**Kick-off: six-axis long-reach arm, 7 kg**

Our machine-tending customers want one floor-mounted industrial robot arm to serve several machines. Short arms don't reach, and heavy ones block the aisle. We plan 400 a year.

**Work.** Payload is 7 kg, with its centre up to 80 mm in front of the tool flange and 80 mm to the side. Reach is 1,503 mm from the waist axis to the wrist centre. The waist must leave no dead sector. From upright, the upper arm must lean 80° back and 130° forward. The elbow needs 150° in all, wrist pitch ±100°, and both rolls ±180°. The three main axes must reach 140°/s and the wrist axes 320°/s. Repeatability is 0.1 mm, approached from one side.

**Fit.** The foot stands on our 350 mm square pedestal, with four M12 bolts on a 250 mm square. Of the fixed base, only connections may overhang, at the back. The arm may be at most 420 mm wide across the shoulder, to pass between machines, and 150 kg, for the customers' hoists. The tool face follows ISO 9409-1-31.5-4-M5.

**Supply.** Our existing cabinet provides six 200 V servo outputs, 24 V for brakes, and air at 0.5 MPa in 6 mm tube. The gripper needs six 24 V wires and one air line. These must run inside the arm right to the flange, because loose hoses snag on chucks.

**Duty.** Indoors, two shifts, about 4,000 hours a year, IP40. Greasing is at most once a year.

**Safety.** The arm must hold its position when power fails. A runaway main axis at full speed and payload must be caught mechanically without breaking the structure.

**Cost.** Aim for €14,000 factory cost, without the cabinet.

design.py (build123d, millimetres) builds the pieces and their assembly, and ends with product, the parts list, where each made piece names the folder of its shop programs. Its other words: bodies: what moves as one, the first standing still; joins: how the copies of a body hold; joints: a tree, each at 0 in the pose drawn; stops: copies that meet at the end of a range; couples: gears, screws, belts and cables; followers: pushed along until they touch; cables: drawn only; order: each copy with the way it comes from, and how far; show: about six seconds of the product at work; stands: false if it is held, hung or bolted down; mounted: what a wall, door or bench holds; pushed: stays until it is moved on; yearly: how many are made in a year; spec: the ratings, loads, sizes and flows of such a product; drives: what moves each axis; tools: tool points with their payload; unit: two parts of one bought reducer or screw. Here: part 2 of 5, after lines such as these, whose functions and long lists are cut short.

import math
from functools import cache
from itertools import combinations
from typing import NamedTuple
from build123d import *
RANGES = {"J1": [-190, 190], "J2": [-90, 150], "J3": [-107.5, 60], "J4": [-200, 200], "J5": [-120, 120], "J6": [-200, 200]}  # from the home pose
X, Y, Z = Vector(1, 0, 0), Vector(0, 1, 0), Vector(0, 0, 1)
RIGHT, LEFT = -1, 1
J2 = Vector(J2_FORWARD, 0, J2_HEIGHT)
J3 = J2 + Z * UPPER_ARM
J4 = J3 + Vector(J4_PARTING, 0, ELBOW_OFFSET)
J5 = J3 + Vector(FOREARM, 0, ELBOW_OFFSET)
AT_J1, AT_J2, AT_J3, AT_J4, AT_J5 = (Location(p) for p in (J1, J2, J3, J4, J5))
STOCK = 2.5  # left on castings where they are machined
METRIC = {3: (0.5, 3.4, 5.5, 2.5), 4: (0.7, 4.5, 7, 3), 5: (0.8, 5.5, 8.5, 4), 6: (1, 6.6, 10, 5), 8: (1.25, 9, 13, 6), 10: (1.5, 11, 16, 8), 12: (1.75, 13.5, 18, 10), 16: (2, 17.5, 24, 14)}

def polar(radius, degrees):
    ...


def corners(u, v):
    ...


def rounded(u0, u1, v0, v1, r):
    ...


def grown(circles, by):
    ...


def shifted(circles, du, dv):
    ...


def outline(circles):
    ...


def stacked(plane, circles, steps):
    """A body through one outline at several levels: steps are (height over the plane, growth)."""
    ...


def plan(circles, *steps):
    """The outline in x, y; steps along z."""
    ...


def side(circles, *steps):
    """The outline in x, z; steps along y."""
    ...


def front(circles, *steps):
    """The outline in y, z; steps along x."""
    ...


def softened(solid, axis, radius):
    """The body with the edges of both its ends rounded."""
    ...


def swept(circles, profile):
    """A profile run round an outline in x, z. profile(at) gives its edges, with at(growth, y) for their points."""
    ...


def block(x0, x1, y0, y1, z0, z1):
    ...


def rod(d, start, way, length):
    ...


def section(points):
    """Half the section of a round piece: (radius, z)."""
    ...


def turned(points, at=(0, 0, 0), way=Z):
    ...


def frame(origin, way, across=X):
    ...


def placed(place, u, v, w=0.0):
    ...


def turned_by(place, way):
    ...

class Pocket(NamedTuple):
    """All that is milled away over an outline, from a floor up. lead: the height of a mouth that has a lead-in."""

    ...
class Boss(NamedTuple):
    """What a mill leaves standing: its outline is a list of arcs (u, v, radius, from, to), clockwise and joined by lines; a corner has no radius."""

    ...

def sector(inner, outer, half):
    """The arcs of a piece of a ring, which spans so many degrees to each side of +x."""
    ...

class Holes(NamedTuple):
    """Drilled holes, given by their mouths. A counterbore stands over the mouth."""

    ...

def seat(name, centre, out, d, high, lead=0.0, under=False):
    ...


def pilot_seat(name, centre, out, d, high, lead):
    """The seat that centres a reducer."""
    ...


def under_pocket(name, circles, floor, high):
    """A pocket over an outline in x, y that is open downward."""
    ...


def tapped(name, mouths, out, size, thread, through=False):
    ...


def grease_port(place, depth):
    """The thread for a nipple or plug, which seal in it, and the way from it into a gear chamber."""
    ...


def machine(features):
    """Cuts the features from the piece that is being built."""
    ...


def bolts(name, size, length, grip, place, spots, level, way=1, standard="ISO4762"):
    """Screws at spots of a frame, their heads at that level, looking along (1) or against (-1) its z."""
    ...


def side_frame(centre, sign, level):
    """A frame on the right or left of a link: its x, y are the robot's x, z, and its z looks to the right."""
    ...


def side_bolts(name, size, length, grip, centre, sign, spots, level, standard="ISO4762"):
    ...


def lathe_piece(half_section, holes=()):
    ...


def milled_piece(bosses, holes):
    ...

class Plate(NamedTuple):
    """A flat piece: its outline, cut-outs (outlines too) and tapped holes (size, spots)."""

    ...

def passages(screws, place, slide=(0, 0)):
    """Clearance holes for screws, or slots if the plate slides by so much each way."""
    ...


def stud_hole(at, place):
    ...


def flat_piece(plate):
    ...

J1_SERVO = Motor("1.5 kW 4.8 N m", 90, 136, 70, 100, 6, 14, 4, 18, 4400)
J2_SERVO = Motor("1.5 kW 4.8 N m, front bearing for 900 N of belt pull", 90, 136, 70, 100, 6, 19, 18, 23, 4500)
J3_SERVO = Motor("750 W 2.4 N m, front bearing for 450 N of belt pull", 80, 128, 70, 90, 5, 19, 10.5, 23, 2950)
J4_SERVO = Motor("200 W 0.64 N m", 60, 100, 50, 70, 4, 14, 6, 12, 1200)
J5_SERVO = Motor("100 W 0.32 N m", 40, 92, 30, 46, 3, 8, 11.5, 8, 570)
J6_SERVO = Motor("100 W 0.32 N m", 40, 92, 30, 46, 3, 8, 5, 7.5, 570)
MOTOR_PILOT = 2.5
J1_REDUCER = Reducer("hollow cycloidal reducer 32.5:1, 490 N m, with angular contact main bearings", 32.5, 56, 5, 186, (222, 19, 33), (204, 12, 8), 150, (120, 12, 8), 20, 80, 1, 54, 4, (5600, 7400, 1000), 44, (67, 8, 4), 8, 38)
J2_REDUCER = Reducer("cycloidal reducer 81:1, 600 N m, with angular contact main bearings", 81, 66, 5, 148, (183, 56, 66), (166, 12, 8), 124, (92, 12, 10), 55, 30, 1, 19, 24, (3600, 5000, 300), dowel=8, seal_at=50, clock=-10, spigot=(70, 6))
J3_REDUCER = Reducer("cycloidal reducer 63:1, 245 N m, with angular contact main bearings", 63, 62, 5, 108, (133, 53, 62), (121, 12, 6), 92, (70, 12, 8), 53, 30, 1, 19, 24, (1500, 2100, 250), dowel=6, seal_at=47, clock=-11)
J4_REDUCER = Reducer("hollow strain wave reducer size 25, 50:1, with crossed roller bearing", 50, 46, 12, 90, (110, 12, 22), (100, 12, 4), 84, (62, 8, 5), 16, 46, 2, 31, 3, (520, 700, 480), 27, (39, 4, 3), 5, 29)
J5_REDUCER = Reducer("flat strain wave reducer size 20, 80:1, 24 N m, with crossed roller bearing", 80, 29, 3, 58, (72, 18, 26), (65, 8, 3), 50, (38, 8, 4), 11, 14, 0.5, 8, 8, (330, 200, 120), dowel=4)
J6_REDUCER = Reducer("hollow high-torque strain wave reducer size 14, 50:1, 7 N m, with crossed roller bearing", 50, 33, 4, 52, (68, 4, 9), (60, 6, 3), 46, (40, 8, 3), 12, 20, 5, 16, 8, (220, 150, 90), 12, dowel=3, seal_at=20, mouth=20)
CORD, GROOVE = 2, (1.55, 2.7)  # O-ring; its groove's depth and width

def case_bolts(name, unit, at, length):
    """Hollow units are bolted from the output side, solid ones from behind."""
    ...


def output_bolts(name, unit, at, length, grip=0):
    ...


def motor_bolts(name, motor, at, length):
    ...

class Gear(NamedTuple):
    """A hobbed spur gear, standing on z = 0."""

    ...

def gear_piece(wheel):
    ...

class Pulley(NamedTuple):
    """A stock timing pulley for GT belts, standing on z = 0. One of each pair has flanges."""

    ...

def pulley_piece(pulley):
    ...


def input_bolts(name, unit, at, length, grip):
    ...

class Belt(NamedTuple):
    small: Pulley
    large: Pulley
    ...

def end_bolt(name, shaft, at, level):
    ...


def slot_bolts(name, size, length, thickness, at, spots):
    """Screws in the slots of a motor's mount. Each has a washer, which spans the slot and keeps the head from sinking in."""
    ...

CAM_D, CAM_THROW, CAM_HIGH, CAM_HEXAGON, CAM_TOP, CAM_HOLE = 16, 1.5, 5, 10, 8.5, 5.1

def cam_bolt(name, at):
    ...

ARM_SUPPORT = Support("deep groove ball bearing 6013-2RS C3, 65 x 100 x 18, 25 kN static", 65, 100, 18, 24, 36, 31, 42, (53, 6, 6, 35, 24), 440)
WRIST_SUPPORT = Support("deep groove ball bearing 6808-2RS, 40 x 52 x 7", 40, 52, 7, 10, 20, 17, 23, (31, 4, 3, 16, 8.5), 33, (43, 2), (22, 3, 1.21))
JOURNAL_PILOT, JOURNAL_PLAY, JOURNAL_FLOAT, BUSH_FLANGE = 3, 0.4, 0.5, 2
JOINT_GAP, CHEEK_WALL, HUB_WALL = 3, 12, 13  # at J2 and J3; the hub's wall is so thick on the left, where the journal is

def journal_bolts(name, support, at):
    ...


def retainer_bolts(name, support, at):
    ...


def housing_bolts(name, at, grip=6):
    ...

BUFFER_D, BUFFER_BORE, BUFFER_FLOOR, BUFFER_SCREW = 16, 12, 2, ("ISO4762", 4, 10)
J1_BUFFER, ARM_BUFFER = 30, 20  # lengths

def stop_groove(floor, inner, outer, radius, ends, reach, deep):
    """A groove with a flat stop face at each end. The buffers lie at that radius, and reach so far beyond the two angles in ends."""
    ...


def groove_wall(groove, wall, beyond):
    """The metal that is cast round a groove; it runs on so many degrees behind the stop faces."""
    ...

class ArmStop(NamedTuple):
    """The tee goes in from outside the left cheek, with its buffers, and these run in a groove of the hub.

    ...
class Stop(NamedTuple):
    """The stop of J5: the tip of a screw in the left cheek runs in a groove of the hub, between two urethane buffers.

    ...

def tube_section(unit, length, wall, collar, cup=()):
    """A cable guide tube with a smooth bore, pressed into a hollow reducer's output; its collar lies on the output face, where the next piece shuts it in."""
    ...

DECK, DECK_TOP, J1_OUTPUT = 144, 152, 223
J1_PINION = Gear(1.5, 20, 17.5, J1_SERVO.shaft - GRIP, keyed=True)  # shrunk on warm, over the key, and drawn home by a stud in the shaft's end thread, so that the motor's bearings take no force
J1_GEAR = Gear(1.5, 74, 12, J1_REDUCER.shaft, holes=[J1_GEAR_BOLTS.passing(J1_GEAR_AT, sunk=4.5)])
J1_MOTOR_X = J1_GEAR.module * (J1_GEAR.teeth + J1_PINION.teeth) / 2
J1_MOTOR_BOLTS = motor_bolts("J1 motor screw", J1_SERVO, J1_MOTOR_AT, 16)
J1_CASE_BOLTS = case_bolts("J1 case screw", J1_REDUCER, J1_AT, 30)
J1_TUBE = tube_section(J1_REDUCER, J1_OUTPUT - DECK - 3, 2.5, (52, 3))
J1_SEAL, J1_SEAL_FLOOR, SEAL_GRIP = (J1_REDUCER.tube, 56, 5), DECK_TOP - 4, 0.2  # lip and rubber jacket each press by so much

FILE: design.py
J1_MOTOR_SEAL, J1_MOTOR_PILOT = (J1_SERVO.pilot - 5, CORD), MOTOR_PILOT + 0.75 * CORD  # an O-ring lies between the motor's pilot and the floor of its seat

# J2 and J3: hub, gap and cheek wall; the reducer is bolted to the right cheek, the bearing sits in the left one.
J2_HUB, J3_HUB = 79, 84
J2_SEAT, J3_SEAT = (hub + JOINT_GAP + CHEEK_WALL for hub in (J2_HUB, J3_HUB))
J2_WEB, J3_WEB = J2_SEAT - J2_REDUCER.flange[1], J3_SEAT - J3_REDUCER.flange[1]
WEB_THICKNESS, OUTPUT_PILOT = 16, 3
J2_AT, J3_AT = side_frame(J2, RIGHT, J2_WEB), side_frame(J3, RIGHT, J3_WEB)
J2_SUPPORT_AT, J3_SUPPORT_AT = frame(J2 + Y * J2_HUB, Y), frame(J3 + Y * J3_HUB, Y)
J2_CASE_BOLTS, J3_CASE_BOLTS = case_bolts("J2 case screw", J2_REDUCER, J2_AT, 20), case_bolts("J3 case screw", J3_REDUCER, J3_AT, 20)
J2_OUTPUT_BOLTS, J3_OUTPUT_BOLTS = output_bolts("J2 output screw", J2_REDUCER, J2_AT, 70), output_bolts("J3 output screw", J3_REDUCER, J3_AT, 65)
J2_JOURNAL_BOLTS, J3_JOURNAL_BOLTS = journal_bolts("J2 journal screw", ARM_SUPPORT, J2_SUPPORT_AT), journal_bolts("J3 journal screw", ARM_SUPPORT, J3_SUPPORT_AT)
J2_HOUSING_BOLTS, J3_HOUSING_BOLTS = housing_bolts("J2 housing screw", J2_SUPPORT_AT), housing_bolts("J3 housing screw", J3_SUPPORT_AT)
J2_STOP, J3_STOP = ArmStop("J2", J2_SUPPORT_AT, 88, 121), ArmStop("J3", J3_SUPPORT_AT, 76, 101)
J3_WEB_HOLE = 48  # the boring head passes it on its way to the journal's pilot
ARM_MOTOR_PULLEY, ARM_INPUT_PULLEY = Pulley(5, 24, 24, J2_SERVO.shaft), Pulley(5, 48, 22, J2_REDUCER.shaft, 1.5)
J2_BELT, J3_BELT = Belt(ARM_MOTOR_PULLEY, ARM_INPUT_PULLEY, 108, 20), Belt(ARM_MOTOR_PULLEY, ARM_INPUT_PULLEY, 114, 20)
J2_PULLEY_AT, J3_PULLEY_AT = J2_AT * Pos(0, 0, J2_REDUCER.shoulder), J3_AT * Pos(0, 0, J3_REDUCER.shoulder)
J2_MOTOR_BACK, J3_MOTOR_BACK = 75, 37  # behind their joints; the belt's length gives the depth
J2_MOTOR = J2 - Vector(J2_MOTOR_BACK, 0, math.sqrt(J2_BELT.centres**2 - J2_MOTOR_BACK**2))
J3_MOTOR = J3 - Vector(J3_MOTOR_BACK, 0, math.sqrt(J3_BELT.centres**2 - J3_MOTOR_BACK**2))
ARM_PLATE, HANGER = 6.35, 4.76
J2_PLATE_AT, J2_HANGER_AT, J3_PLATE_AT = side_frame(J2_MOTOR, RIGHT, J2_SEAT - ARM_PLATE), side_frame(J2_MOTOR, RIGHT, J2_SEAT), side_frame(J3_MOTOR, RIGHT, J3_SEAT)
J2_MOTOR_AT, J3_MOTOR_AT = J2_PLATE_AT * Rot(0, 0, 180), J3_PLATE_AT * Rot(0, 0, -90)
J2_MOTOR_BOLTS, J3_MOTOR_BOLTS = motor_bolts("J2 motor screw", J2_SERVO, J2_MOTOR_AT, 14), motor_bolts("J3 motor screw", J3_SERVO, J3_MOTOR_AT, 12)
J2_PLATE_BOLTS = bolts("J2 plate screw", 5, 10, HANGER, J2_HANGER_AT, [(38.5, 17), (18, 39), (-18, 39), (-38.5, 17)], HANGER)
J2_HANGER_BOLTS = slot_bolts("J2 hanger screw", 6, 16, HANGER, J2_HANGER_AT, [(u, 58) for u in (-33, -11, 11, 33)])
J3_PLATE_BOLTS = slot_bolts("J3 plate screw", 5, 16, ARM_PLATE, J3_PLATE_AT, [(49, 4), (49, 48), (-32, 54), (-49, 4)])  # all stand outside the belt
TENSION = (0, CAM_THROW)  # the motor plates slide so far each way
J2_HANGER_TOP, J3_PLATE_TOP = 67, 64.5  # the edges that the eccentrics bear on
J2_CAM_AT, J3_CAM_AT = J2_HANGER_AT * Pos(22.5, J2_HANGER_TOP + CAM_D / 2), J3_PLATE_AT * Pos(10, J3_PLATE_TOP + CAM_D / 2)
J2_CAM_BOLT, J3_CAM_BOLT = cam_bolt("J2 cam screw", J2_CAM_AT), cam_bolt("J3 cam screw", J3_CAM_AT)
J2_MOTOR_PLATE = Plate(ARM_PLATE, rounded(-45, 45, -45, 45, 14), [[(0, 0, J2_SERVO.pilot / 2 + 0.1)]], [(6, J2_SERVO.spots), (5, J2_PLATE_BOLTS.spots(J2_HANGER_AT))])
J2_HANGER = Plate(HANGER, [(38.5, 17, 7.5), (36, J2_HANGER_TOP - 8, 8), (-36, J2_HANGER_TOP - 8, 8), (-38.5, 17, 7.5)], [[(0, 0, 22)], *passages(J2_PLATE_BOLTS, J2_HANGER_AT), *passages(J2_HANGER_BOLTS, J2_HANGER_AT, TENSION)])
J3_PLATE_OUTLINE = [(28, -28, 13), (49, 4, 9.5), (49, J3_PLATE_TOP - 9.5, 9.5), (-32, J3_PLATE_TOP - 9.5, 9.5), (-49, 4, 9.5), (-28, -28, 13)]
J3_MOTOR_PLATE = Plate(ARM_PLATE, J3_PLATE_OUTLINE, [[(0, 0, J3_SERVO.pilot / 2 + 0.1)], *passages(J3_PLATE_BOLTS, J3_PLATE_AT, TENSION)], [(5, J3_SERVO.spots)])

# J4: the reducer sits in the elbow's front, the motor hangs under its axis from two ears that stand down into the tray.
# With the tray off, a straight driver reaches the plate's two screws from the front, to tension the belt or take the motor out.
J4_GAP, J4_WEB, J4_WEB_BACK, J4_EARS = 1, 5, 15, -62  # along x from the parting
J4_AT = frame(J4 + X * J4_WEB, -X, Y)
J4_CASE_BOLTS = case_bolts("J4 case screw", J4_REDUCER, J4_AT, 20)
J4_OUTPUT_BOLTS = output_bolts("J4 output screw", J4_REDUCER, J4_AT, 20, J4_WEB_BACK - J4_WEB)
J4_PULLEY_BOLTS = input_bolts("J4 pulley screw", J4_REDUCER, J4_AT, 16, 9.5)
J4_PULLEY_AT = J4_AT * Pos(0, 0, J4_REDUCER.shoulder)
J4_MOTOR_PULLEY = Pulley(3, 35, 11, J4_SERVO.shaft, 1)
J4_INPUT_PULLEY = Pulley(3, 56, 13, J4_REDUCER.shaft, keyed=False, holes=[J4_PULLEY_BOLTS.passing(J4_PULLEY_AT, sunk=3.5)])
J4_BELT = Belt(J4_MOTOR_PULLEY, J4_INPUT_PULLEY, 92, 9)
J4_PLATE, WRIST_PLATE = 4.76, 3.04
J4_PLATE_AT = frame(J4 + Vector(J4_EARS, 0, -J4_BELT.centres), X, Y)
J4_MOTOR_AT = J4_PLATE_AT * Rot(0, 0, 90)
J4_MOTOR_BOLTS = motor_bolts("J4 motor screw", J4_SERVO, J4_MOTOR_AT, 10)
J4_EAR, J4_EAR_DROP = 36, 14  # the screws, beside and under the motor's axis
J4_PLATE_BOLTS = slot_bolts("J4 plate screw", 4, 16, J4_PLATE, J4_PLATE_AT, [(way * J4_EAR, -J4_EAR_DROP) for way in (1, -1)])
J4_PLATE_SIDE = [(24, -23, 8), (J4_EAR, -J4_EAR_DROP - TENSION[1], 5), (J4_EAR, TENSION[1] - J4_EAR_DROP, 5), (24, 23, 8)]
J4_PLATE_OUTLINE = J4_PLATE_SIDE + [(-u, v, r) for u, v, r in reversed(J4_PLATE_SIDE)]
J4_MOTOR_PLATE = Plate(J4_PLATE, J4_PLATE_OUTLINE, [[(0, 0, J4_SERVO.pilot / 2 + 0.1)], *passages(J4_PLATE_BOLTS, J4_PLATE_AT, TENSION)], [(4, J4_SERVO.spots)])
J4_COLLAR = (48, 3)
J4_TUBE = tube_section(J4_REDUCER, 68, 2, J4_COLLAR)

# J5: like J2, in the fork. The output screws go in from inside the wrist body, through holes in its left wall.
J5_HUB, FORK_GAP, J5_SEAT = 35, 37, 45
J5_WEB = J5_SEAT - J5_REDUCER.flange[1]
J5_AT, J5_SUPPORT_AT = side_frame(J5, RIGHT, J5_WEB), frame(J5 + Y * J5_HUB, Y)
J5_CASE_BOLTS, J5_OUTPUT_BOLTS = case_bolts("J5 case screw", J5_REDUCER, J5_AT, 14), output_bolts("J5 output screw", J5_REDUCER, J5_AT, 10, 3.5)
J5_JOURNAL_BOLTS, J5_RETAINER_BOLTS = journal_bolts("J5 journal screw", WRIST_SUPPORT, J5_SUPPORT_AT), retainer_bolts("J5 retainer screw", WRIST_SUPPORT, J5_SUPPORT_AT)
J5_STOP = Stop("J5", J5_SUPPORT_AT, 35, (6, 16, 12), (8, 4), (FORK_GAP - J5_HUB, J5_SEAT - J5_HUB - 1.5), ((30.5, -14), 4))
J5_MOTOR_PULLEY, J5_INPUT_PULLEY = Pulley(3, 24, 8.5, J5_SERVO.shaft), Pulley(3, 24, 7, J5_REDUCER.shaft, 0.75)
J5_PULLEY_AT = J5_AT * Pos(0, 0, J5_REDUCER.shoulder)
J5_BELT = Belt(J5_MOTOR_PULLEY, J5_INPUT_PULLEY, 90, 6)
J5_PLATE_AT = side_frame(J5 - X * J5_BELT.centres, RIGHT, J5_SEAT)
J5_MOTOR_AT = J5_PLATE_AT * Rot(0, 0, 180)
J5_MOTOR_BOLTS = motor_bolts("J5 motor screw", J5_SERVO, J5_MOTOR_AT, 8)
J5_PLATE_BOLTS = slot_bolts("J5 plate screw", 3, 8, WRIST_PLATE, J5_PLATE_AT, corners(29, 16))
J5_MOTOR_PLATE = Plate(WRIST_PLATE, rounded(-36, 36, -22, 22, 6), [[(0, 0, J5_SERVO.pilot / 2 + 0.1)], *passages(J5_PLATE_BOLTS, J5_PLATE_AT, TENSION[::-1])], [(3, J5_SERVO.spots)])

# J6: the motor hangs in the back of the gear case, under the axis. A lip seal on the cable tube and the reducer's O-ring shut the gear chamber.
GEAR_CASE_BACK, J6_MOTOR_FACE, GEAR_CASE_FRONT, RING_FRONT = 45, 62, 104, 121  # along x from the wrist centre
J6_OUTPUT = GEAR_CASE_FRONT + J6_REDUCER.flange[2]
J6_AT = frame(J5 + X * J6_OUTPUT, -X, Y)
J6_PINION, J6_GEAR = Gear(1, 25, 8, J6_SERVO.shaft, keyed=True), Gear(1, 25, 8, J6_REDUCER.shaft)
J6_DROP = J6_GEAR.module * (J6_GEAR.teeth + J6_PINION.teeth) / 2
J6_MOTOR_AT = frame(J5 + Vector(J6_MOTOR_FACE, 0, -J6_DROP), X, Z)
J6_GEAR_AT = J6_AT * Pos(0, 0, J6_REDUCER.shoulder) * Rot(0, 0, -90)  # a gap faces the pinion
J6_MOTOR_BOLTS = motor_bolts("J6 motor screw", J6_SERVO, J6_MOTOR_AT, 10)
J6_CASE_BOLTS = bolts("J6 case screw", 3, 20, 13, J6_AT, J6_REDUCER.case_spots, J6_REDUCER.flange[2] - 13, -1)
J6_OUTPUT_BOLTS = output_bolts("J6 output screw", J6_REDUCER, J6_AT, 14, 8)
J6_SEAL, J6_SEAL_FLOOR = (J6_REDUCER.tube, 16, 3), J6_MOTOR_FACE + 1
J6_COLLAR, J6_CUP = (22, 1.5), (15, 10)  # the tube's head is a cup, which takes the back of the hand socket: diameter, depth
J6_TUBE = tube_section(J6_REDUCER, J6_OUTPUT - J6_MOTOR_FACE - 0.5, 1, J6_COLLAR, J6_CUP)

# Shaft ends: each pulley but the J4 input's, and the J6 pinion, is keyed, and held by a washer and a screw.
J2_MOTOR_END, J3_MOTOR_END = (motor.stand + ARM_MOTOR_PULLEY.length for motor in (J2_SERVO, J3_SERVO))
J2_INPUT_END, J3_INPUT_END = (unit.shoulder + ARM_INPUT_PULLEY.length for unit in (J2_REDUCER, J3_REDUCER))
J4_MOTOR_END = J4_SERVO.stand + J4_MOTOR_PULLEY.length
J5_MOTOR_END, J5_INPUT_END = J5_SERVO.stand + J5_MOTOR_PULLEY.length, J5_REDUCER.shoulder + J5_INPUT_PULLEY.length
J6_MOTOR_END = J6_SERVO.stand + J6_PINION.width
J2_MOTOR_END_BOLT, J2_INPUT_END_BOLT = end_bolt("J2 motor pulley screw", J2_SERVO.shaft, J2_MOTOR_AT, J2_MOTOR_END), end_bolt("J2 input pulley screw", J2_REDUCER.shaft, J2_AT, J2_INPUT_END)
J3_MOTOR_END_BOLT, J3_INPUT_END_BOLT = end_bolt("J3 motor pulley screw", J3_SERVO.shaft, J3_MOTOR_AT, J3_MOTOR_END), end_bolt("J3 input pulley screw", J3_REDUCER.shaft, J3_AT, J3_INPUT_END)
J4_MOTOR_END_BOLT = end_bolt("J4 motor pulley screw", J4_SERVO.shaft, J4_MOTOR_AT, J4_MOTOR_END)
J5_MOTOR_END_BOLT, J5_INPUT_END_BOLT = end_bolt("J5 motor pulley screw", J5_SERVO.shaft, J5_MOTOR_AT, J5_MOTOR_END), end_bolt("J5 input pulley screw", J5_REDUCER.shaft, J5_AT, J5_INPUT_END)
J6_MOTOR_END_BOLT = end_bolt("J6 pinion screw", J6_SERVO.shaft, J6_MOTOR_AT, J6_MOTOR_END)


def make_j1_pinion():
    return gear_piece(J1_PINION)


def make_j1_centre_gear():
    return gear_piece(J1_GEAR)


def make_j6_pinion():
    return gear_piece(J6_PINION)


def make_j6_gear():
    return gear_piece(J6_GEAR)


@cache
def make_arm_motor_pulley():
    return pulley_piece(ARM_MOTOR_PULLEY)


@cache
def make_arm_input_pulley():
    return pulley_piece(ARM_INPUT_PULLEY)


def make_j4_motor_pulley():
    return pulley_piece(J4_MOTOR_PULLEY)


def make_j4_input_pulley():
    return pulley_piece(J4_INPUT_PULLEY)


def make_j5_motor_pulley():
    return pulley_piece(J5_MOTOR_PULLEY)


def make_j5_input_pulley():
    return pulley_piece(J5_INPUT_PULLEY)


def make_j2_motor_plate():
    return flat_piece(J2_MOTOR_PLATE)


def make_j2_motor_hanger():
    return flat_piece(J2_HANGER)


def make_j3_motor_plate():
    return flat_piece(J3_MOTOR_PLATE)


def make_j4_motor_plate():
    return flat_piece(J4_MOTOR_PLATE)


def make_j5_motor_plate():
    return flat_piece(J5_MOTOR_PLATE)


def make_j1_cable_tube():
    return lathe_piece(J1_TUBE)


def make_j4_cable_tube():
    return lathe_piece(J4_TUBE)


def make_j6_cable_tube():
    return lathe_piece(J6_TUBE)


# ---------------------------------------------------------------- side covers, moulded
# Each stands on its cheek's rim, with its origin on the joint's axis.

COVER_WALL, COVER_DRAFT, PAD_RISE = 2.6, math.radians(2), 0.9
SHOULDER_CHEEK, SHOULDER_RIM, SHOULDER_FLARE = [(0, 0, 110), (-60, -100, 86)], 159, 4  # round J2; y of the rim; growth toward the hub
ELBOW_CHEEK, ELBOW_RIM, ELBOW_FLARE = [(0, 0, 99), (-35, -185, 69)], 134, 5  # round J3
FORK_BACK, FORK_RADIUS, FORK_RIM = J4.X + 347 - J5.X, 40.5, 54
SHOULDER_LUGS = [(0, 99.5), (-135.5, -100), (44, -99)]
ELBOW_LUGS = [(15, 86), (-53, -241.5), (82, -33), (39, -151), (-88, 0)]
RIGHT_FORK_LUGS = [(-105, 33), (-105, -33)]
LEFT_FORK_LUGS = [(-174, 33), (-174, -33), (-61, 33), (-61, -33), (34, 0)]
BRACKET = 4.76
RIGHT_SHOULDER_SCREWS = [(-15, 7), (18, 7), (-76, -92), (-41, -92)]  # in the ends of the two pads
LEFT_SHOULDER_SCREWS = [(0, 61), (-5, -60)]
LEFT_ELBOW_SCREWS = [(15, 52), (-7, -51), (-19, -111)]
SHOULDER_PADS = [[(u, v, 6.5) for u, v in pair] for pair in (RIGHT_SHOULDER_SCREWS[:2], RIGHT_SHOULDER_SCREWS[2:])]
ELBOW_PADS = [[(-67, -57, 5.5), (-71, -84, 5.5)], [(32, -78, 5.5), (27, -105, 5.5)]]

class Dome(NamedTuple):
    """A cover's crown: a short wall, a rounded edge, and an arc that levels out so far in from the outline."""

    circles: list
    wall: float
    edge: float
    crown: float
    reach: float

    @property
    def centres(self):
        """Of the edge's arc and the crown's, as (growth, height), and the crown's radius."""
        edge = Vector(-self.edge - self.wall * math.tan(COVER_DRAFT), self.wall)
        rise = self.crown - self.wall
        radius = ((self.reach + edge.X) ** 2 + rise**2 - self.edge**2) / (2 * (rise - self.edge))
        return edge, Vector(-self.reach, self.crown - radius), radius

    def solid(self, sign, less=0.0):
        edge, crown, radius = self.centres
        meet = math.degrees(math.atan2((edge - crown).Y, (edge - crown).X))
        spans = ((edge, self.edge - less, math.degrees(COVER_DRAFT), meet), (crown, radius - less, meet, 90))
        bows = [[centre + Vector(polar(r, angle)) for angle in (a, (a + b) / 2, b)] for centre, r, a, b in spans]
        foot = Vector(bows[0][0].X + bows[0][0].Y * math.tan(COVER_DRAFT), 0)
        return swept(self.circles, lambda at: [Edge.make_line(at(foot.X, 0), at(bows[0][0].X, sign * bows[0][0].Y)), *(Edge.make_three_point_arc(*(at(p.X, sign * p.Y) for p in bow)) for bow in bows)])


SHOULDER_DOME = Dome(SHOULDER_CHEEK, 2.5, 8, 23, 78)
ELBOW_DOME = Dome(ELBOW_CHEEK, 9, 10, 26, 62)
FORK_DOME = Dome([(0, 0, FORK_RADIUS), (FORK_BACK - 20, 0, FORK_RADIUS)], 1.5, 10, 18, 36)
FORK_COVER_CREASE, FORK_COVER_TAIL = -97, 4.5  # from the crease back it falls to this height

RIGHT_SHOULDER_BOLTS = side_bolts("Right shoulder cover screw", 3, 16, 16 - BRACKET, J2, RIGHT, RIGHT_SHOULDER_SCREWS, SHOULDER_RIM + 16)
LEFT_SHOULDER_BOLTS = side_bolts("Left shoulder cover screw", 4, 12, 12 - BRACKET, J2, LEFT, LEFT_SHOULDER_SCREWS, SHOULDER_RIM + 12)
RIGHT_ELBOW_BOLTS = side_bolts("Right elbow cover screw", 4, 20, 12, J3, RIGHT, ELBOW_LUGS, ELBOW_RIM + 12)
LEFT_ELBOW_BOLTS = side_bolts("Left elbow cover screw", 4, 16, 16 - BRACKET, J3, LEFT, LEFT_ELBOW_SCREWS, ELBOW_RIM + 16)
RIGHT_FORK_BOLTS = side_bolts("Right fork cover screw", 3, 8, 2.6, J5, RIGHT, RIGHT_FORK_LUGS, FORK_RIM + 2.6)
LEFT_FORK_BOLTS = side_bolts("Left fork cover screw", 3, 8, 2.6, J5, LEFT, LEFT_FORK_LUGS, FORK_RIM + 2.6, "ISO7380")


def cover_at(centre, sign, rim):
    return Location(centre + Y * sign * rim)


def screw_wells(screws, place, notch=None):
    """What a moulding loses outside and gains inside at its screws. notch(seat): the way in which a well is open."""
    seats, out = screws.seen_from(place)
    _, hole, head, _ = METRIC[screws.size]
    wells, bosses = [], []
    for p in seats:
        plane = Plane(p, x_dir=notch(p) if notch else X, z_dir=out)
        well = [(0, 0, head / 2 + 0.5), (14, 0, head / 2 + 1)] if notch else [(0, 0, head / 2 + 0.5)]
        wells += [stacked(plane, well, [(0, 0), (45, 1)]), stacked(plane, [(0, 0, hole / 2)], [(-screws.grip, 0), (0.5, 0.01 * screws.grip + 0.05)])]
        if screws.grip > 4:
            bosses.append(stacked(plane, [(0, 0, hole / 2 + 1.8)], [(-screws.grip, 0), (-1, 0.02 * screws.grip)]))
        bosses.append(stacked(plane, grown(well, 2), [(-2.2 if screws.grip > 4 else -screws.grip, 0), (45, 1)]))
    return wells, bosses


def moulding(skin, room, screws, place, notch=None):
    """The outer body of a cover and the room under it, both with their screw wells."""
    wells, bosses = screw_wells(screws, place, notch)
    return skin.cut(*wells), room.cut(*bosses)


def teardrop_cover(dome, sign, pads, screws, place):
    def body(less):
        raised = dome.solid(sign, less - PAD_RISE)
        return dome.solid(sign, less).fuse(*[raised & side(grown(pad, -less), (sign * 10, 0.5), (sign * (dome.crown + 2), 0)) for pad in pads])

    return moulding(body(0), body(COVER_WALL), screws, place)


def fork_cover(sign, screws):
    def body(less):
        fall = Vector(FORK_COVER_TAIL - FORK_DOME.crown, sign * (FORK_COVER_CREASE - FORK_BACK), 0)
        slope = Plane((FORK_COVER_CREASE, sign * FORK_DOME.crown, 0), z_dir=fall).offset(-less)
        tail = Plane((FORK_BACK + 0.5, 0, 0), z_dir=(-1, sign * math.tan(COVER_DRAFT), 0)).offset(-less)
        return FORK_DOME.solid(sign, less).split(slope, Keep.BOTTOM).split(tail, Keep.BOTTOM)

    return moulding(body(0), body(COVER_WALL), screws, cover_at(J5, sign, FORK_RIM), lambda p: Z * math.copysign(1, p.Z) if abs(p.Z) > 1 else X)


def right_shoulder_cover_form():
    return teardrop_cover(SHOULDER_DOME, RIGHT, SHOULDER_PADS, RIGHT_SHOULDER_BOLTS, cover_at(J2, RIGHT, SHOULDER_RIM))


def left_shoulder_cover_form():
    return teardrop_cover(SHOULDER_DOME, LEFT, SHOULDER_PADS, LEFT_SHOULDER_BOLTS, cover_at(J2, LEFT, SHOULDER_RIM))


def right_elbow_cover_form():
    return teardrop_cover(ELBOW_DOME, RIGHT, ELBOW_PADS, RIGHT_ELBOW_BOLTS, cover_at(J3, RIGHT, ELBOW_RIM))


def left_elbow_cover_form():
    return teardrop_cover(ELBOW_DOME, LEFT, ELBOW_PADS, LEFT_ELBOW_BOLTS, cover_at(J3, LEFT, ELBOW_RIM))


def shell_piece(skin, room):
    with BuildPart() as cover:
        add(skin)
        add(room, mode=Mode.SUBTRACT)
    return cover.part


def make_right_shoulder_cover():
    return shell_piece(*right_shoulder_cover_form())


def make_left_shoulder_cover():
    return shell_piece(*left_shoulder_cover_form())


def make_right_elbow_cover():
    return shell_piece(*right_elbow_cover_form())


def make_left_elbow_cover():
    return shell_piece(*left_elbow_cover_form())


def make_right_fork_cover():
    return shell_piece(*fork_cover(RIGHT, RIGHT_FORK_BOLTS))


def make_left_fork_cover():
    return shell_piece(*fork_cover(LEFT, LEFT_FORK_BOLTS))


# Brackets across the cheeks take the covers' middle screws and the harness clamps


class Clamp(NamedTuple):
    """A rubber-lined P-clamp after DIN 3016 on a plate: z = 0 is the plate, the harness runs along x. Shut, it squeezes the bundle."""

    name: str
    at: Location
    bore: int
    band: float = 1.5
    width: int = 12

    foot = property(lambda self: self.bore / 2 + 8)
    centre = property(lambda self: placed(self.at, 0, 0, self.bore / 2 + self.band))
    way = property(lambda self: turned_by(self.at, X))
    screw = property(lambda self: bolts(self.name + " screw", 4, 8, 2 * self.band, self.at, [(0, self.foot)], 2 * self.band))


@cache
def make_clamp(bore):
    clamp = Clamp("", AT_J1, bore)
    with BuildPart() as part:
        add(rod(bore + 2 * clamp.band, (-clamp.width / 2, 0, bore / 2 + clamp.band), X, clamp.width))
        add(block(-clamp.width / 2, clamp.width / 2, 0.5, clamp.foot + 6, 0, 2 * clamp.band))
        add([rod(bore, (-clamp.width, 0, bore / 2 + clamp.band), X, 2 * clamp.width), rod(METRIC[4][1], (0, clamp.foot, -1), Z, 6)], mode=Mode.SUBTRACT)
    return part.part


LUG, LUG_BARREL, TOOTHED_WASHER = 0.8, 2.6, (4.3, 8, 0.5)  # the washer bites into the bare metal under the lug
EARTH_GRIP = LUG + TOOTHED_WASHER[2]


class Bond(NamedTuple):
    """A link's earth screw, on a spot-faced boss that is left bare: one lug from the base, and one on to the next link."""

    name: str
    body: str
    at: Location

    bolt = property(lambda self: bolts(self.name + " earth screw", 4, 8, EARTH_GRIP + LUG, self.at, [(0, 0)], EARTH_GRIP + LUG))
    lugs = property(lambda self: [self.at * Pos(0, 0, TOOTHED_WASHER[2]), self.at * Pos(0, 0, EARTH_GRIP) * Rot(0, 0, 180)])


def screw_boss(screw, place, d, root):
    """A boss for a single screw, with the stock for its spot face."""
    (mouth,), out = screw.seen_from(place, screw.grip)
    return rod(d, mouth + out * STOCK, -out, STOCK + root)


def spot_faced(screw, place, d, through=0.0):
    return [Holes("spot face", *screw.seen_from(place, screw.grip), d, 0, sink=(d, STOCK)), screw.tapped(place, through)]


BASE_BUNDLE, ARM_BUNDLE, ELBOW_BUNDLE, FORK_BUNDLE, WRIST_BUNDLE = 24, 18, 15, 14, 8.5  # the bores that grip the harness; its lines fill three quarters of each
SHOULDER_CLAMP = Clamp("Shoulder clamp", frame(J2 + Vector(-42, SHOULDER_RIM, -62), -Y, (42, 0, 62)), ARM_BUNDLE)
ELBOW_CLAMP = Clamp("Elbow clamp", frame(J3 + Vector(-19, ELBOW_RIM, -82), -Y, (19, 0, 82)), ELBOW_BUNDLE)
RIGHT_BRACKET_AT, LEFT_BRACKET_AT = side_frame(J2, RIGHT, SHOULDER_RIM), side_frame(J2, LEFT, SHOULDER_RIM + BRACKET)
ELBOW_BRACKET_AT = side_frame(J3, LEFT, ELBOW_RIM + BRACKET)
RIGHT_BRACKET_BOLTS = side_bolts("Right bracket screw", 4, 12, BRACKET, J2, RIGHT, SHOULDER_LUGS, SHOULDER_RIM + BRACKET, "ISO7380")
LEFT_BRACKET_BOLTS = side_bolts("Left bracket screw", 4, 12, BRACKET, J2, LEFT, SHOULDER_LUGS, SHOULDER_RIM + BRACKET, "ISO7380")
ELBOW_BRACKET_BOLTS = side_bolts("Elbow bracket screw", 4, 12, BRACKET, J3, LEFT, ELBOW_LUGS[:2], ELBOW_RIM + BRACKET, "ISO7380")
SHOULDER_BRACKET = Plate(
    BRACKET,
    [(u, v, 5.5) for u, v in SHOULDER_LUGS],
    [[(-14, -22, 16), (8, -24, 12)], [(-96, -78, 9), (-78, -66, 9)], [(20, -78, 11)], *passages(RIGHT_BRACKET_BOLTS, RIGHT_BRACKET_AT)],
    [(3, RIGHT_SHOULDER_SCREWS), (4, LEFT_SHOULDER_SCREWS + SHOULDER_CLAMP.screw.spots(LEFT_BRACKET_AT))],
)
ELBOW_BRACKET = Plate(
    BRACKET,
    [(*ELBOW_LUGS[0], 6), (-22, -80, 26), (*ELBOW_LUGS[1], 5.5), (6, -50, 10)],
    passages(ELBOW_BRACKET_BOLTS, ELBOW_BRACKET_AT),
    [(4, LEFT_ELBOW_SCREWS + ELBOW_CLAMP.screw.spots(ELBOW_BRACKET_AT))],
)


@cache
def make_shoulder_bracket():
    return flat_piece(SHOULDER_BRACKET)


def make_elbow_bracket():
    return flat_piece(ELBOW_BRACKET)


def cast_piece(skin, room, cuts):
    """A casting: its outer body, less the cored room, less what is machined."""
    with BuildPart() as casting:
        add(skin)
        add(room, mode=Mode.SUBTRACT)
        machine(cuts)
    return casting.part


def rim_lugs(spots, cheek, centre, sign, d, low, high):
    """Screw bosses that grow out of a cheek's wall."""
    roots = [outline(cheek).closest_points(Vector(spot))[0] for spot in spots]
    return [side(shifted([(*spot, d / 2), (root.X, root.Y, d / 2 + 1)], centre.X, centre.Z), (sign * low, 0), (sign * high, 0)) for spot, root in zip(spots, roots)]


def reducer_seats(unit, centre, cheek, hub):
    """The cuts for a solid reducer: those in the right cheek, and those in the hub that it turns."""
    face = cheek - unit.flange[1]
    in_cheek = [
        seat("reducer flange seat", centre - Y * cheek, -Y, unit.flange[0] + 2, STOCK + 1),
        pilot_seat("reducer bore", centre - Y * (hub + 1), -Y, unit.body, cheek - hub, lead=cheek - hub - 1),
    ]
    pilot = min(OUTPUT_PILOT, unit.nose - 1)
    room = seat("room for the reducer", -Y * (face + pilot), -Y, unit.body + 4, hub - face)
    if unit.spigot:
        deep = WEB_THICKNESS + 1
        return in_cheek, [room, seat("output seat", -Y * face, -Y, unit.output + 2, pilot + 1), pilot_seat("output pilot", -Y * (face - deep), -Y, unit.spigot[0], deep + 1, lead=deep)]
    return in_cheek, [room, pilot_seat("output pilot", -Y * face, -Y, unit.output, pilot + 1, lead=pilot)]


def hub_faces(hub, radius):
    return [seat("hub face", Y * sign * hub, Y * sign, 2 * radius + 4, STOCK + 1) for sign in (RIGHT, LEFT)]


def floating_pilot(support, hub, depth):
    deep = JOURNAL_PILOT + BUSH_FLANGE
    return [seat("journal pilot", Y * (hub - deep), Y, support.pilot, deep + 1, lead=deep), seat("cable way", Y * (hub - depth - 1), Y, support.way, depth)]


def line_bored_pilot(hub):
    """The journal's pilot is roughed from the left, and bored through the web from the right, in line with the reducer's."""
    deep = HUB_WALL + 1
    return [seat("journal pilot", Y * (hub - deep), Y, ARM_SUPPORT.pilot - 0.2, deep + 1, lead=deep), seat("journal pilot H7", Y * (hub + 1), -Y, ARM_SUPPORT.pilot, deep + 1)]


def hub_cup(unit, face, hub, hole):
    """The cup in a hub that holds a reducer's output, and the cored hollow of that cup."""
    cup = softened(rod(unit.body + 18, -Y * (face - WEB_THICKNESS), -Y, hub), Axis.Y, 4)
    hollow = rod(unit.body - 1, -Y * (face + OUTPUT_PILOT + STOCK), -Y, hub - face + 4).fuse(rod(unit.output - 5, -Y * (face + STOCK), -Y, 9), rod(hole, (0, 0, 0), -Y, hub))
    return cup, hollow


def hub_wall(stop, hub, place):
    """A hub's left wall is thick under the journal, and thicker round the stop's groove."""
    return [softened(rod(2 * stop.radius + 36, Y * (hub - HUB_WALL), Y, 30), Axis.Y, 4), groove_wall(stop.groove(place)[-1], 6, 8)]


# ---------------------------------------------------------------- base

FOOT, FOOT_HIGH, FOOT_CORNER, BASE_PARTING = 300, 30, 15, 22
FOOT_HOLES, FOOT_HOLE, PIN_HOLES, PIN_HOLE = corners(125, 125), 14, [(100, -137), (100, 137)], 8
DATUM = 155  # the two pads that the robot is set against
DRUM, DRUM_WALL, DRUM_FLARE = 141, 8, (156, 42)
TOP_FLANGE = [(133, -106, 9), (133, 106, 9), (0, 45, 100), (-103, 128, 9), (-103, -128, 9), (0, -45, 100)]
FLANGE_LOW, BASE_TOP = 180, 205
TRANSPORT_HOLES, TRANSPORT_THREAD = [(120, -104), (120, 104), (-100, 123), (-100, -123)], 12
BASE_BACK, BACK_BLOCK, BACK_BLOCK_TOP = -147, 108, 200
BACK_WINDOW = rounded(-82, 82, 44, 166, 14)
J1_SEAT = J1_OUTPUT - J1_REDUCER.flange[2]
FLOOR_RECESS = 3.6
FLOOR_PLATE_AT = frame(Z * FLOOR_RECESS, -Z)
FLOOR_PLATE_BOLTS = bolts("Floor plate screw", 4, 8, 1.21, FLOOR_PLATE_AT, corners(102, 102), 1.21, standard="ISO7380")
FLOOR_PLATE = Plate(1.21, rounded(-140, 140, -140, 140, 104), passages(FLOOR_PLATE_BOLTS, FLOOR_PLATE_AT))
BACK_AT = frame(X * BASE_BACK, -X, -Y)  # its x is the robot's -y, its y the height
BOX_FRAME_DEPTH, BOX_DEPTH = 25, 98
BOX_BOLTS = bolts("Box screw", 4, 30, BOX_FRAME_DEPTH - 3, BACK_AT, [(u, 112 + v) for u, v in corners(97, 68)], BOX_FRAME_DEPTH - 3)
HARNESS_HEIGHT, GROMMET_PLATE = 108, 2.66
HARNESS_PLATE_BOLTS = bolts("Harness plate screw", 4, 10, GROMMET_PLATE, BACK_AT, [(way * 91, HARNESS_HEIGHT) for way in (1, -1)], GROMMET_PLATE)
BASE_GROMMET, FORK_GROMMET, GROMMET_LIP = (BASE_BUNDLE, 38, 44), (FORK_BUNDLE, 24, 29), 2.5  # bore, groove, outside
HARNESS_PLATE_OUTLINE = shifted([(91, 0, 7), (0, 1, 26), (-91, 0, 7), (0, -1, 26)], 0, HARNESS_HEIGHT)
HARNESS_PLATE = Plate(GROMMET_PLATE, HARNESS_PLATE_OUTLINE, [[(0, HARNESS_HEIGHT, BASE_GROMMET[1] / 2)], *passages(HARNESS_PLATE_BOLTS, BACK_AT)])
EARTH_BAR, EARTH_BAR_AT, EARTH_BAR_SCREWS = (96, 9, 8), BACK_AT * Pos(0, 177), [(-42, 0), (42, 0)]  # it lies on the bare back face
EARTH_WAYS, EARTH_WAY, EARTH_WAY_LEVEL = [7 * (k - 4) for k in range(9)], 4, 3.5
EARTH_BOLTS = bolts("Earth screw", 4, 16, EARTH_BAR[2] + TOOTHED_WASHER[2], EARTH_BAR_AT, EARTH_BAR_SCREWS, EARTH_BAR[2] + TOOTHED_WASHER[2])
J1_PORT_ANGLES, J1_PORT_HEIGHT, J1_PORT_DEPTH, J1_CHAMBER = (39, 120), 160, 48, J1_REDUCER.body / 2 - 3
J1_NIPPLE_AT, J1_DRAIN_AT = (frame((*polar(DRUM, angle), J1_PORT_HEIGHT), polar(1, angle), Z) for angle in J1_PORT_ANGLES)  # on the left
J1_ORIGIN, J1_ORIGIN_PIN = (118, 87), 8  # a pin, pushed up through the top flange into the shoulder, sets the origin

# J1 turns more than once round: a lug under the shoulder pushes a dog along a groove beside the reducer, until one of the dog's buffers meets a stop face.
# The shoulder's floor keeps the dog in
DOG_INSIDE, DOG_HALF, DOG_FLOOR = 113, 12, BASE_TOP - 20  # its half width in degrees
DOG_FOOT, DOG_HORN = (132, 20), (122.5, 38)  # outer radius, height: the foot carries the buffers, and the horn stands up inside the shoulder's skirt
STRIKER_HALF, J1_OVERRUN = 10, 1.5  # degrees
DOG_TRAVEL = RANGES["J1"][1] + J1_OVERRUN - 180 + STRIKER_HALF + DOG_HALF
DOG_AT, J1_BUFFER_RADIUS, J1_BUFFER_LEVEL = Pos(0, 0, DOG_FLOOR), DOG_INSIDE + BUFFER_D / 2, 10
DOG_ENDS = [Rot(0, 0, way * DOG_HALF) * frame((J1_BUFFER_RADIUS, 0, J1_BUFFER_LEVEL), Y * way) for way in (-1, 1)]
J1_BUFFERS = [DOG_AT * end for end in DOG_ENDS]
DOG = [Boss("horn", sector(DOG_INSIDE, DOG_HORN[0], DOG_HALF), DOG_FOOT[1], DOG_HORN[1]), Boss("foot", sector(DOG_INSIDE, DOG_FOOT[0], DOG_HALF), 0, DOG_FOOT[1])]
DOG_HOLES = [tapped("buffer thread", [end.position], turned_by(end, Z), BUFFER_SCREW[1], BUFFER_SCREW[2]) for end in DOG_ENDS]
DOG_GROOVE = stop_groove(DOG_AT, DOG_INSIDE - 0.5, DOG_FOOT[0] + 1, J1_BUFFER_RADIUS, (-DOG_TRAVEL - DOG_HALF, DOG_TRAVEL + DOG_HALF), J1_BUFFER, BASE_TOP - DOG_FLOOR)


@cache
def base_skin():
    half, steps = FOOT / 2, [(-STOCK, -0.6), (BASE_PARTING, 0)]
    with BuildPart() as skin:
        add(plan(rounded(-half, half, -half, half, FOOT_CORNER), *steps, (FOOT_HIGH - 1.5, -0.2), (FOOT_HIGH, -1.7)))
        add(plan(rounded(half - 10, DATUM + STOCK, -60, 60, 3), *steps))
        add(plan(rounded(-25, 25, half - 10, DATUM + STOCK, 3), *steps))
        add(plan([(0, 0, DRUM)], (BASE_PARTING, 0), (FLANGE_LOW + 1, 0), (BACK_BLOCK_TOP + 2, -0.6)))
        add(turned([(0, FOOT_HIGH - 1), (DRUM_FLARE[0] + 1, FOOT_HIGH - 1), (DRUM - 1, DRUM_FLARE[1] + 1), (0, DRUM_FLARE[1] + 1)]) & block(2 - half, half - 2, 2 - half, half - 2, 0, BASE_TOP))
        add(plan(TOP_FLANGE, (FLANGE_LOW, 0), (BASE_TOP - 1.5, -0.5), (BASE_TOP, -2)))
        add(plan(rounded(BASE_BACK - STOCK, -60, -BACK_BLOCK, BACK_BLOCK, 2), (BASE_PARTING + 1, 0), (FLANGE_LOW, 0), (BACK_BLOCK_TOP, -0.45)))
    return skin.part


@cache
def base_room():
    """Under the deck, with the window to the connector box; over it, the gear chamber and the reducer's seat"""
    inner, cup, under = DRUM - DRUM_WALL, J1_REDUCER.body / 2, DECK + 1
    with BuildPart() as room:
        revolve(section([(0, -STOCK - 1), (inner, -STOCK - 1), (inner, 180), (inner - 5, 186), (118, 186), (113, 170), (cup + 8, 163), (cup + 8, under + 4), (cup + 4, under), (0, under)]), Axis.Z)
        add(front(BACK_WINDOW, (BASE_BACK - STOCK - 1, 0), (-104, 0)))
        add(plan([(J1_MOTOR_X + u, v, 12) for u, v in J1_SERVO.spots], (DECK - STOCK, 0), (172, 0)), mode=Mode.SUBTRACT)
        add([at * rod(14, (0, 0, 0), -Z, DRUM - cup) for at in (J1_NIPPLE_AT, J1_DRAIN_AT)], mode=Mode.SUBTRACT)
        add(groove_wall(DOG_GROOVE[-1], 7, 6), mode=Mode.SUBTRACT)
        revolve(section([(0, DECK_TOP), (J1_CHAMBER - 4, DECK_TOP), (J1_CHAMBER, DECK_TOP + 4), (J1_CHAMBER, J1_SEAT + STOCK), (110, J1_SEAT + STOCK), (110, BASE_TOP + 1), (0, BASE_TOP + 1)]), Axis.Z)
        add([rod(J1_REDUCER.tube - 3, Z * (DECK - 5), Z, 20), *(at * rod(8, Z * (1 - J1_PORT_DEPTH), -Z, 8) for at in (J1_NIPPLE_AT, J1_DRAIN_AT))])
    return room.part


BASE_CUTS = [
    under_pocket("mounting face", rounded(-162, 162, -162, 162, 10), 0, STOCK + 1),
    under_pocket("front datum", rounded(DATUM, DATUM + 20, -75, 75, 9), BASE_PARTING + 1, BASE_PARTING + 5),
    under_pocket("side datum", rounded(-40, 40, DATUM, DATUM + 20, 9), BASE_PARTING + 1, BASE_PARTING + 5),
    under_pocket("floor plate recess", grown(FLOOR_PLATE.circles, 1), FLOOR_RECESS, FLOOR_RECESS + 1),
    under_pocket("motor seat", [(J1_MOTOR_X + u, v, 13) for u, v in J1_SERVO.spots], DECK, STOCK + 1),
    seat("motor pilot H7", (J1_MOTOR_X, 0, DECK + J1_MOTOR_PILOT), -Z, J1_SERVO.pilot, J1_MOTOR_PILOT + 1),
    seat("reducer flange seat", Z * J1_SEAT, Z, J1_REDUCER.flange[0] + 4, BASE_TOP - J1_SEAT + 1),
    pilot_seat("reducer bore", Z * (J1_OUTPUT - J1_REDUCER.length - 1), Z, J1_REDUCER.body, 25, lead=J1_REDUCER.length + 1 - J1_REDUCER.flange[2]),
    seat("seal seat H7", Z * J1_SEAL_FLOOR, Z, J1_SEAL[1], J1_SEAL[2]),
    seat("tube way", Z * (DECK - 3), Z, J1_REDUCER.tube + 3, 10),
    seat("pinion way", (J1_MOTOR_X, 0, DECK + 2), Z, J1_PINION.d + 3, 14),
    Pocket("back face", Plane(BACK_AT), rounded(-BACK_BLOCK - 2, BACK_BLOCK + 2, -12, BACK_BLOCK_TOP + 12, 9), 5),
    *DOG_GROOVE,
    Holes("origin pin H7", [Vector(*J1_ORIGIN, BASE_TOP)], Z, J1_ORIGIN_PIN, BASE_TOP - FLANGE_LOW + 1, reamed=True),
    *(grease_port(at, J1_PORT_DEPTH) for at in (J1_NIPPLE_AT, J1_DRAIN_AT)),
    Holes("floor bolt", [Vector(u, v, FOOT_HIGH) for u, v in FOOT_HOLES], Z, FOOT_HOLE, FOOT_HIGH + 1),
    Holes("pin hole H7", [Vector(u, v, 0) for u, v in PIN_HOLES], -Z, PIN_HOLE, FOOT_HIGH + 1, reamed=True),
    tapped("transport thread", [(u, v, BASE_TOP) for u, v in TRANSPORT_HOLES], Z, TRANSPORT_THREAD, BASE_TOP - FLANGE_LOW, through=True),
    *(screws.tapped(AT_J1) for screws in (J1_CASE_BOLTS, FLOOR_PLATE_BOLTS, BOX_BOLTS, HARNESS_PLATE_BOLTS, EARTH_BOLTS)),
    J1_MOTOR_BOLTS._replace(length=J1_MOTOR_BOLTS.length + 2).tapped(AT_J1),
]


def make_base():
    return cast_piece(base_skin(), base_room(), BASE_CUTS)


def make_j1_stop_dog():
    return milled_piece(DOG, DOG_HOLES)


def make_earth_bar():
    """Each way is a cross hole under a clamping screw."""
    length, width, high = EARTH_BAR
    with BuildPart() as bar:
        Box(length, width, high, align=(Align.CENTER, Align.CENTER, Align.MIN))
        add([rod(5.5, (u, 0, high), Z, 3) for u in EARTH_WAYS])
        add([rod(EARTH_WAY, (u, -width, EARTH_WAY_LEVEL), Y, 2 * width) for u in EARTH_WAYS], mode=Mode.SUBTRACT)
        add([rod(METRIC[EARTH_BOLTS.size][1], spot, Z, high) for spot in EARTH_BAR_SCREWS], mode=Mode.SUBTRACT)
    return bar.part


def make_floor_plate():
    return flat_piece(FLOOR_PLATE)


def make_harness_plate():
    return flat_piece(HARNESS_PLATE)


# ---------------------------------------------------------------- connector box, built in the frame of the base's back face

BOX_FRAME, BOX_WALL = rounded(-BACK_BLOCK, BACK_BLOCK, 10, 194, 10), 4.5
HOOD_ROOT, HOOD_END = rounded(-63, 63, 25, 186, 12), rounded(-59, 59, 28, 152, 12)
BOX_WINDOW = rounded(-45, 45, 33.5, 146, 5)
PANEL_AT = BACK_AT * Pos(0, 0, BOX_DEPTH)
PANEL_SHEET, PANEL_SPLIT = 3.04, 92  # the connector plate lies over this height, the battery lid under it
PANEL_BOLTS, BATTERY_LID_BOLTS = (
    bolts(name, 4, 10, PANEL_SHEET, PANEL_AT, [(way * 51, v) for v in rows for way in (1, -1)], PANEL_SHEET, standard="ISO7380")
    for name, rows in (("Connector plate screw", (PANEL_SPLIT + 7, 144)), ("Battery lid screw", (36, PANEL_SPLIT - 7)))
)
POWER, POWER_SOCKET, POWER_FLANGE = (22, 124), (38, 23, 36, 20), (44.5, 34.9)  # place; outside: diameter, length; inside: the same; the squares of its flange and its screws
SIGNAL, SIGNAL_SOCKET, SIGNAL_FLANGE = (-24, 128.5), (32, 21, 30, 20), (38, 29.4)
SOCKET_FLANGE = 3  # four screws from outside hold each connector and keep it from turning
POWER_BOLTS, SIGNAL_BOLTS = (
    bolts(name, 3, 6, SOCKET_FLANGE, PANEL_AT * Pos(*spot), corners(flange[1] / 2, flange[1] / 2), PANEL_SHEET + SOCKET_FLANGE)
    for name, spot, flange in (("Power connector screw", POWER, POWER_FLANGE), ("Signal connector screw", SIGNAL, SIGNAL_FLANGE))
)
AIR_PORTS, AIR_PORT, PANEL_NUT = [(-33.5, 101.5), (-12.5, 101.5)], (15, 12, 12, 12), 4  # at any angle their nuts clear the window by 2
BOARD, BOARD_HEIGHT, BOARD_SPACER = (86, 55, 1.6), 63, 15  # the battery board comes out with its lid
BOARD_HOLES, BATTERY_PLUG = corners(BOARD[0] / 2 - 4, BOARD[1] / 2 - 4), (39, 0)
CELL_ROWS, CELL_PLUS = (17.6, 0, -17.6), 21.5  # three AA holders, Keystone 2460, with their plus ends toward the plug
HOLDER_PEGS = [(CELL_PLUS - du, y + dv) for y in CELL_ROWS for du, dv in ((2.75, -6), (49.2, 6))]
BOARD_AT = PANEL_AT * Pos(0, BOARD_HEIGHT, -BOARD_SPACER) * Rot(0, 180, 0)
BOARD_BOLTS = bolts("Board screw", 3, 8, BOARD[2], BOARD_AT, BOARD_HOLES, BOARD[2])
SPACER_BOLTS = bolts("Spacer screw", 3, 8, PANEL_SHEET, PANEL_AT, BOARD_BOLTS.spots(PANEL_AT), PANEL_SHEET, standard="ISO7380")
PANEL_EARTH_AT = PANEL_AT * Pos(-1.5, 112) * Rot(180, 0, 0)
PANEL_CORNERS = grown(HOOD_END, -1)
PANEL = Plate(
    PANEL_SHEET,
    [(56, PANEL_SPLIT + 2.2, 2), *PANEL_CORNERS[1:3], (-56, PANEL_SPLIT + 2.2, 2)],
    [[(*POWER, POWER_SOCKET[2] / 2 + 0.2)], [(*SIGNAL, SIGNAL_SOCKET[2] / 2 + 0.2)], *([(u, v, AIR_PORT[2] / 2 + 0.2)] for u, v in AIR_PORTS), *passages(PANEL_BOLTS, PANEL_AT), stud_hole(PANEL_EARTH_AT, PANEL_AT)],
    [(POWER_BOLTS.size, POWER_BOLTS.spots(PANEL_AT) + SIGNAL_BOLTS.spots(PANEL_AT))],
)
BATTERY_LID = Plate(PANEL_SHEET, [PANEL_CORNERS[0], (56, PANEL_SPLIT - 2.2, 2), (-56, PANEL_SPLIT - 2.2, 2), PANEL_CORNERS[3]], passages(BATTERY_LID_BOLTS, PANEL_AT) + passages(SPACER_BOLTS, PANEL_AT))


def hood(by, low, high):
    return Solid.make_loft([Plane.XY.offset(z) * outline(grown(circles, by)) for z, circles in ((low, HOOD_ROOT), (high, HOOD_END))], ruled=True)


@cache
def box_skin():
    with BuildPart() as skin:
        add(plan(BOX_FRAME, (-STOCK, 0), (BOX_FRAME_DEPTH - 2, -0.6), (BOX_FRAME_DEPTH, -2.6)))
        add(hood(0, BOX_FRAME_DEPTH - 1, BOX_DEPTH + STOCK))
    return skin.part


@cache
def box_room():
    with BuildPart() as room:
        add(plan(BOX_FRAME, (-STOCK, -BOX_WALL), (BOX_FRAME_DEPTH - BOX_WALL - 2, -BOX_WALL - 1), (BOX_FRAME_DEPTH - BOX_WALL, -BOX_WALL - 3)))
        add([plan([(u, v, 7), (1.2 * u, v + 18 * (v > 112), 11)], (-STOCK, 0), (BOX_FRAME_DEPTH, 1)) for u, v in BOX_BOLTS.spots(BACK_AT)], mode=Mode.SUBTRACT)
        add(hood(-BOX_WALL - 0.5, BOX_FRAME_DEPTH - BOX_WALL - 2, BOX_DEPTH - 7))
        add(plan(BOX_WINDOW, (BOX_DEPTH - 8, 0.5), (BOX_DEPTH + STOCK, 0)))
    return room.part


BOX_CUTS = [
    under_pocket("joint face", grown(BOX_FRAME, 2), 0, STOCK + 1),
    Pocket("plate seat", Plane.XY.offset(BOX_DEPTH), grown(HOOD_END, 3), STOCK + 1),
    BOX_BOLTS.passing(BACK_AT, sunk=3),
    *(screws.tapped(BACK_AT, through=8) for screws in (PANEL_BOLTS, BATTERY_LID_BOLTS)),
]


def make_connector_box():
    return cast_piece(box_skin(), box_room(), BOX_CUTS)


def make_connector_plate():
    return flat_piece(PANEL)


def make_battery_lid():
    return flat_piece(BATTERY_LID)


def make_battery_board():
    with BuildPart() as board:
        with BuildSketch():
            Rectangle(*BOARD[:2])
            with Locations(BOARD_HOLES):
                Circle(1.6, mode=Mode.SUBTRACT)
            with Locations(HOLDER_PEGS):
                Circle(1.3, mode=Mode.SUBTRACT)
        extrude(amount=BOARD[2])
    return board.part


@cache
def make_bulkhead_fitting(head, out, neck, inside):
    """A connector or air coupling; its neck passes through the connector plate."""
    return lathe_piece([(0, -inside), (neck / 2 - 1, -inside), (neck / 2, 1 - inside), (neck / 2, PANEL_SHEET), (head / 2, PANEL_SHEET), (head / 2, out - 2), (head / 2 - 2, out), (0.3 * head, out), (0.3 * head, out / 2), (0, out / 2)])


def make_panel_connector(socket, flange):
    half, screws = flange[0] / 2, flange[1] / 2
    with BuildPart() as connector:
        with BuildSketch(Plane.XY.offset(PANEL_SHEET)):
            RectangleRounded(2 * half, 2 * half, half - screws)
            with Locations(corners(screws, screws)):
                Circle(METRIC[POWER_BOLTS.size][1] / 2, mode=Mode.SUBTRACT)
        extrude(amount=SOCKET_FLANGE)
        add(make_bulkhead_fitting(*socket))
    return connector.part


@cache
def make_panel_nut(neck):
    with BuildPart() as nut:
        with BuildSketch():
            RegularPolygon(neck / 2 + 2, 6, major_radius=False)
            Circle(neck / 2, mode=Mode.SUBTRACT)
        extrude(amount=-PANEL_NUT)
    return nut.part


@cache
def make_earth_lug():
    with BuildPart() as lug:
        with BuildSketch():
            add(Face(outline([(0, 0, 4.5), (0, -9, 2.5)])))
            Circle(2.15, mode=Mode.SUBTRACT)
        extrude(amount=LUG)
        add(rod(5, (0, -9, LUG_BARREL), -Y, 6))
    return lug.part


@cache
def make_spacer(size, length):
    with BuildPart() as spacer:
        with BuildSketch():
            RegularPolygon(METRIC[size][2] / 2, 6, major_radius=False)
            Circle(size / 2, mode=Mode.SUBTRACT)
        extrude(amount=-length)
    return spacer.part


def make_grommet(sizes):
    (bore, groove, outside), sheet, lip = (size / 2 for size in sizes), GROMMET_PLATE, GROMMET_LIP
    return lathe_piece([(bore, -lip), (outside, -lip), (outside, 0), (groove, 0), (groove, sheet), (outside, sheet), (outside, sheet + lip), (bore, sheet + lip)])


# ---------------------------------------------------------------- shoulder, built on the waist axis at floor level

SKIRT, SKIRT_LOW, SHOULDER_WALL = [(0, 0, DRUM), (116, -92, 12), (116, 92, 12)], BASE_TOP + 3, 7
SKIRT_BAND, SKIRT_BAND_TOP = 1.5, 268  # the skirt stands proud up to a ledge

SHOULDER_TOP, BACK_KNEE, FRONT_KNEE, BACK_SLOPE, FRONT_SLOPE, KNEE_RADIUS = 333.5, -40, 104.5, 34, 60, 12
STOP_LUG, STOP_LUG_LOW, STOP_LUG_TOP = [(-110, -55, 10), (-110, 55, 10), (-150, 42, 12), (-130, 0, 40), (-150, -42, 12)], 238, 263
STOP_HOLES = [(-158, -10), (-158, 10)]
POST, POST_TOP = (-85, 96.5, 18), 300  # the two round posts that stand through the back slope
FLOOR_THICKNESS, FRONT_THICKNESS, WEB_FILLET = 14, 9, 6
LEG_FACE, LEG_TOP = 104, 410  # the right cheek takes the torque of J2: before and behind the motor it is thick up to this y and z
ROOT_FILLET = 10  # between the back of each cheek and the top
LID, LID_HALF, LID_BEND = 1.9, J2_HUB + 1.5, 3
DIP_KNEE, DIP_SLOPE = J2_MOTOR.X - 28, 11  # between the cheeks the top falls away behind the J2 motor, out of the upper arm's way while its buffer folds
DIP = (DIP_KNEE - BACK_KNEE) * math.sin(math.radians(BACK_SLOPE)) / math.sin(math.radians(BACK_SLOPE - DIP_SLOPE))  # its length, down to the back slope
LID_FRONT = FRONT_KNEE - 1
LID_AT, DIP_AT = Pos(LID_FRONT, 0, SHOULDER_TOP), Pos(DIP_KNEE, 0, SHOULDER_TOP) * Rot(0, -DIP_SLOPE, 0)
BACK_SLOPE_AT = DIP_AT * Pos(-DIP, 0) * Rot(0, DIP_SLOPE - BACK_SLOPE, 0)
LID_TAIL = [(-8, 6 - LID_HALF, 6), (-8, LID_HALF - 6, 6), (-47.5, 52, 20), (-19.5, 0, 60), (-47.5, -52, 20)]
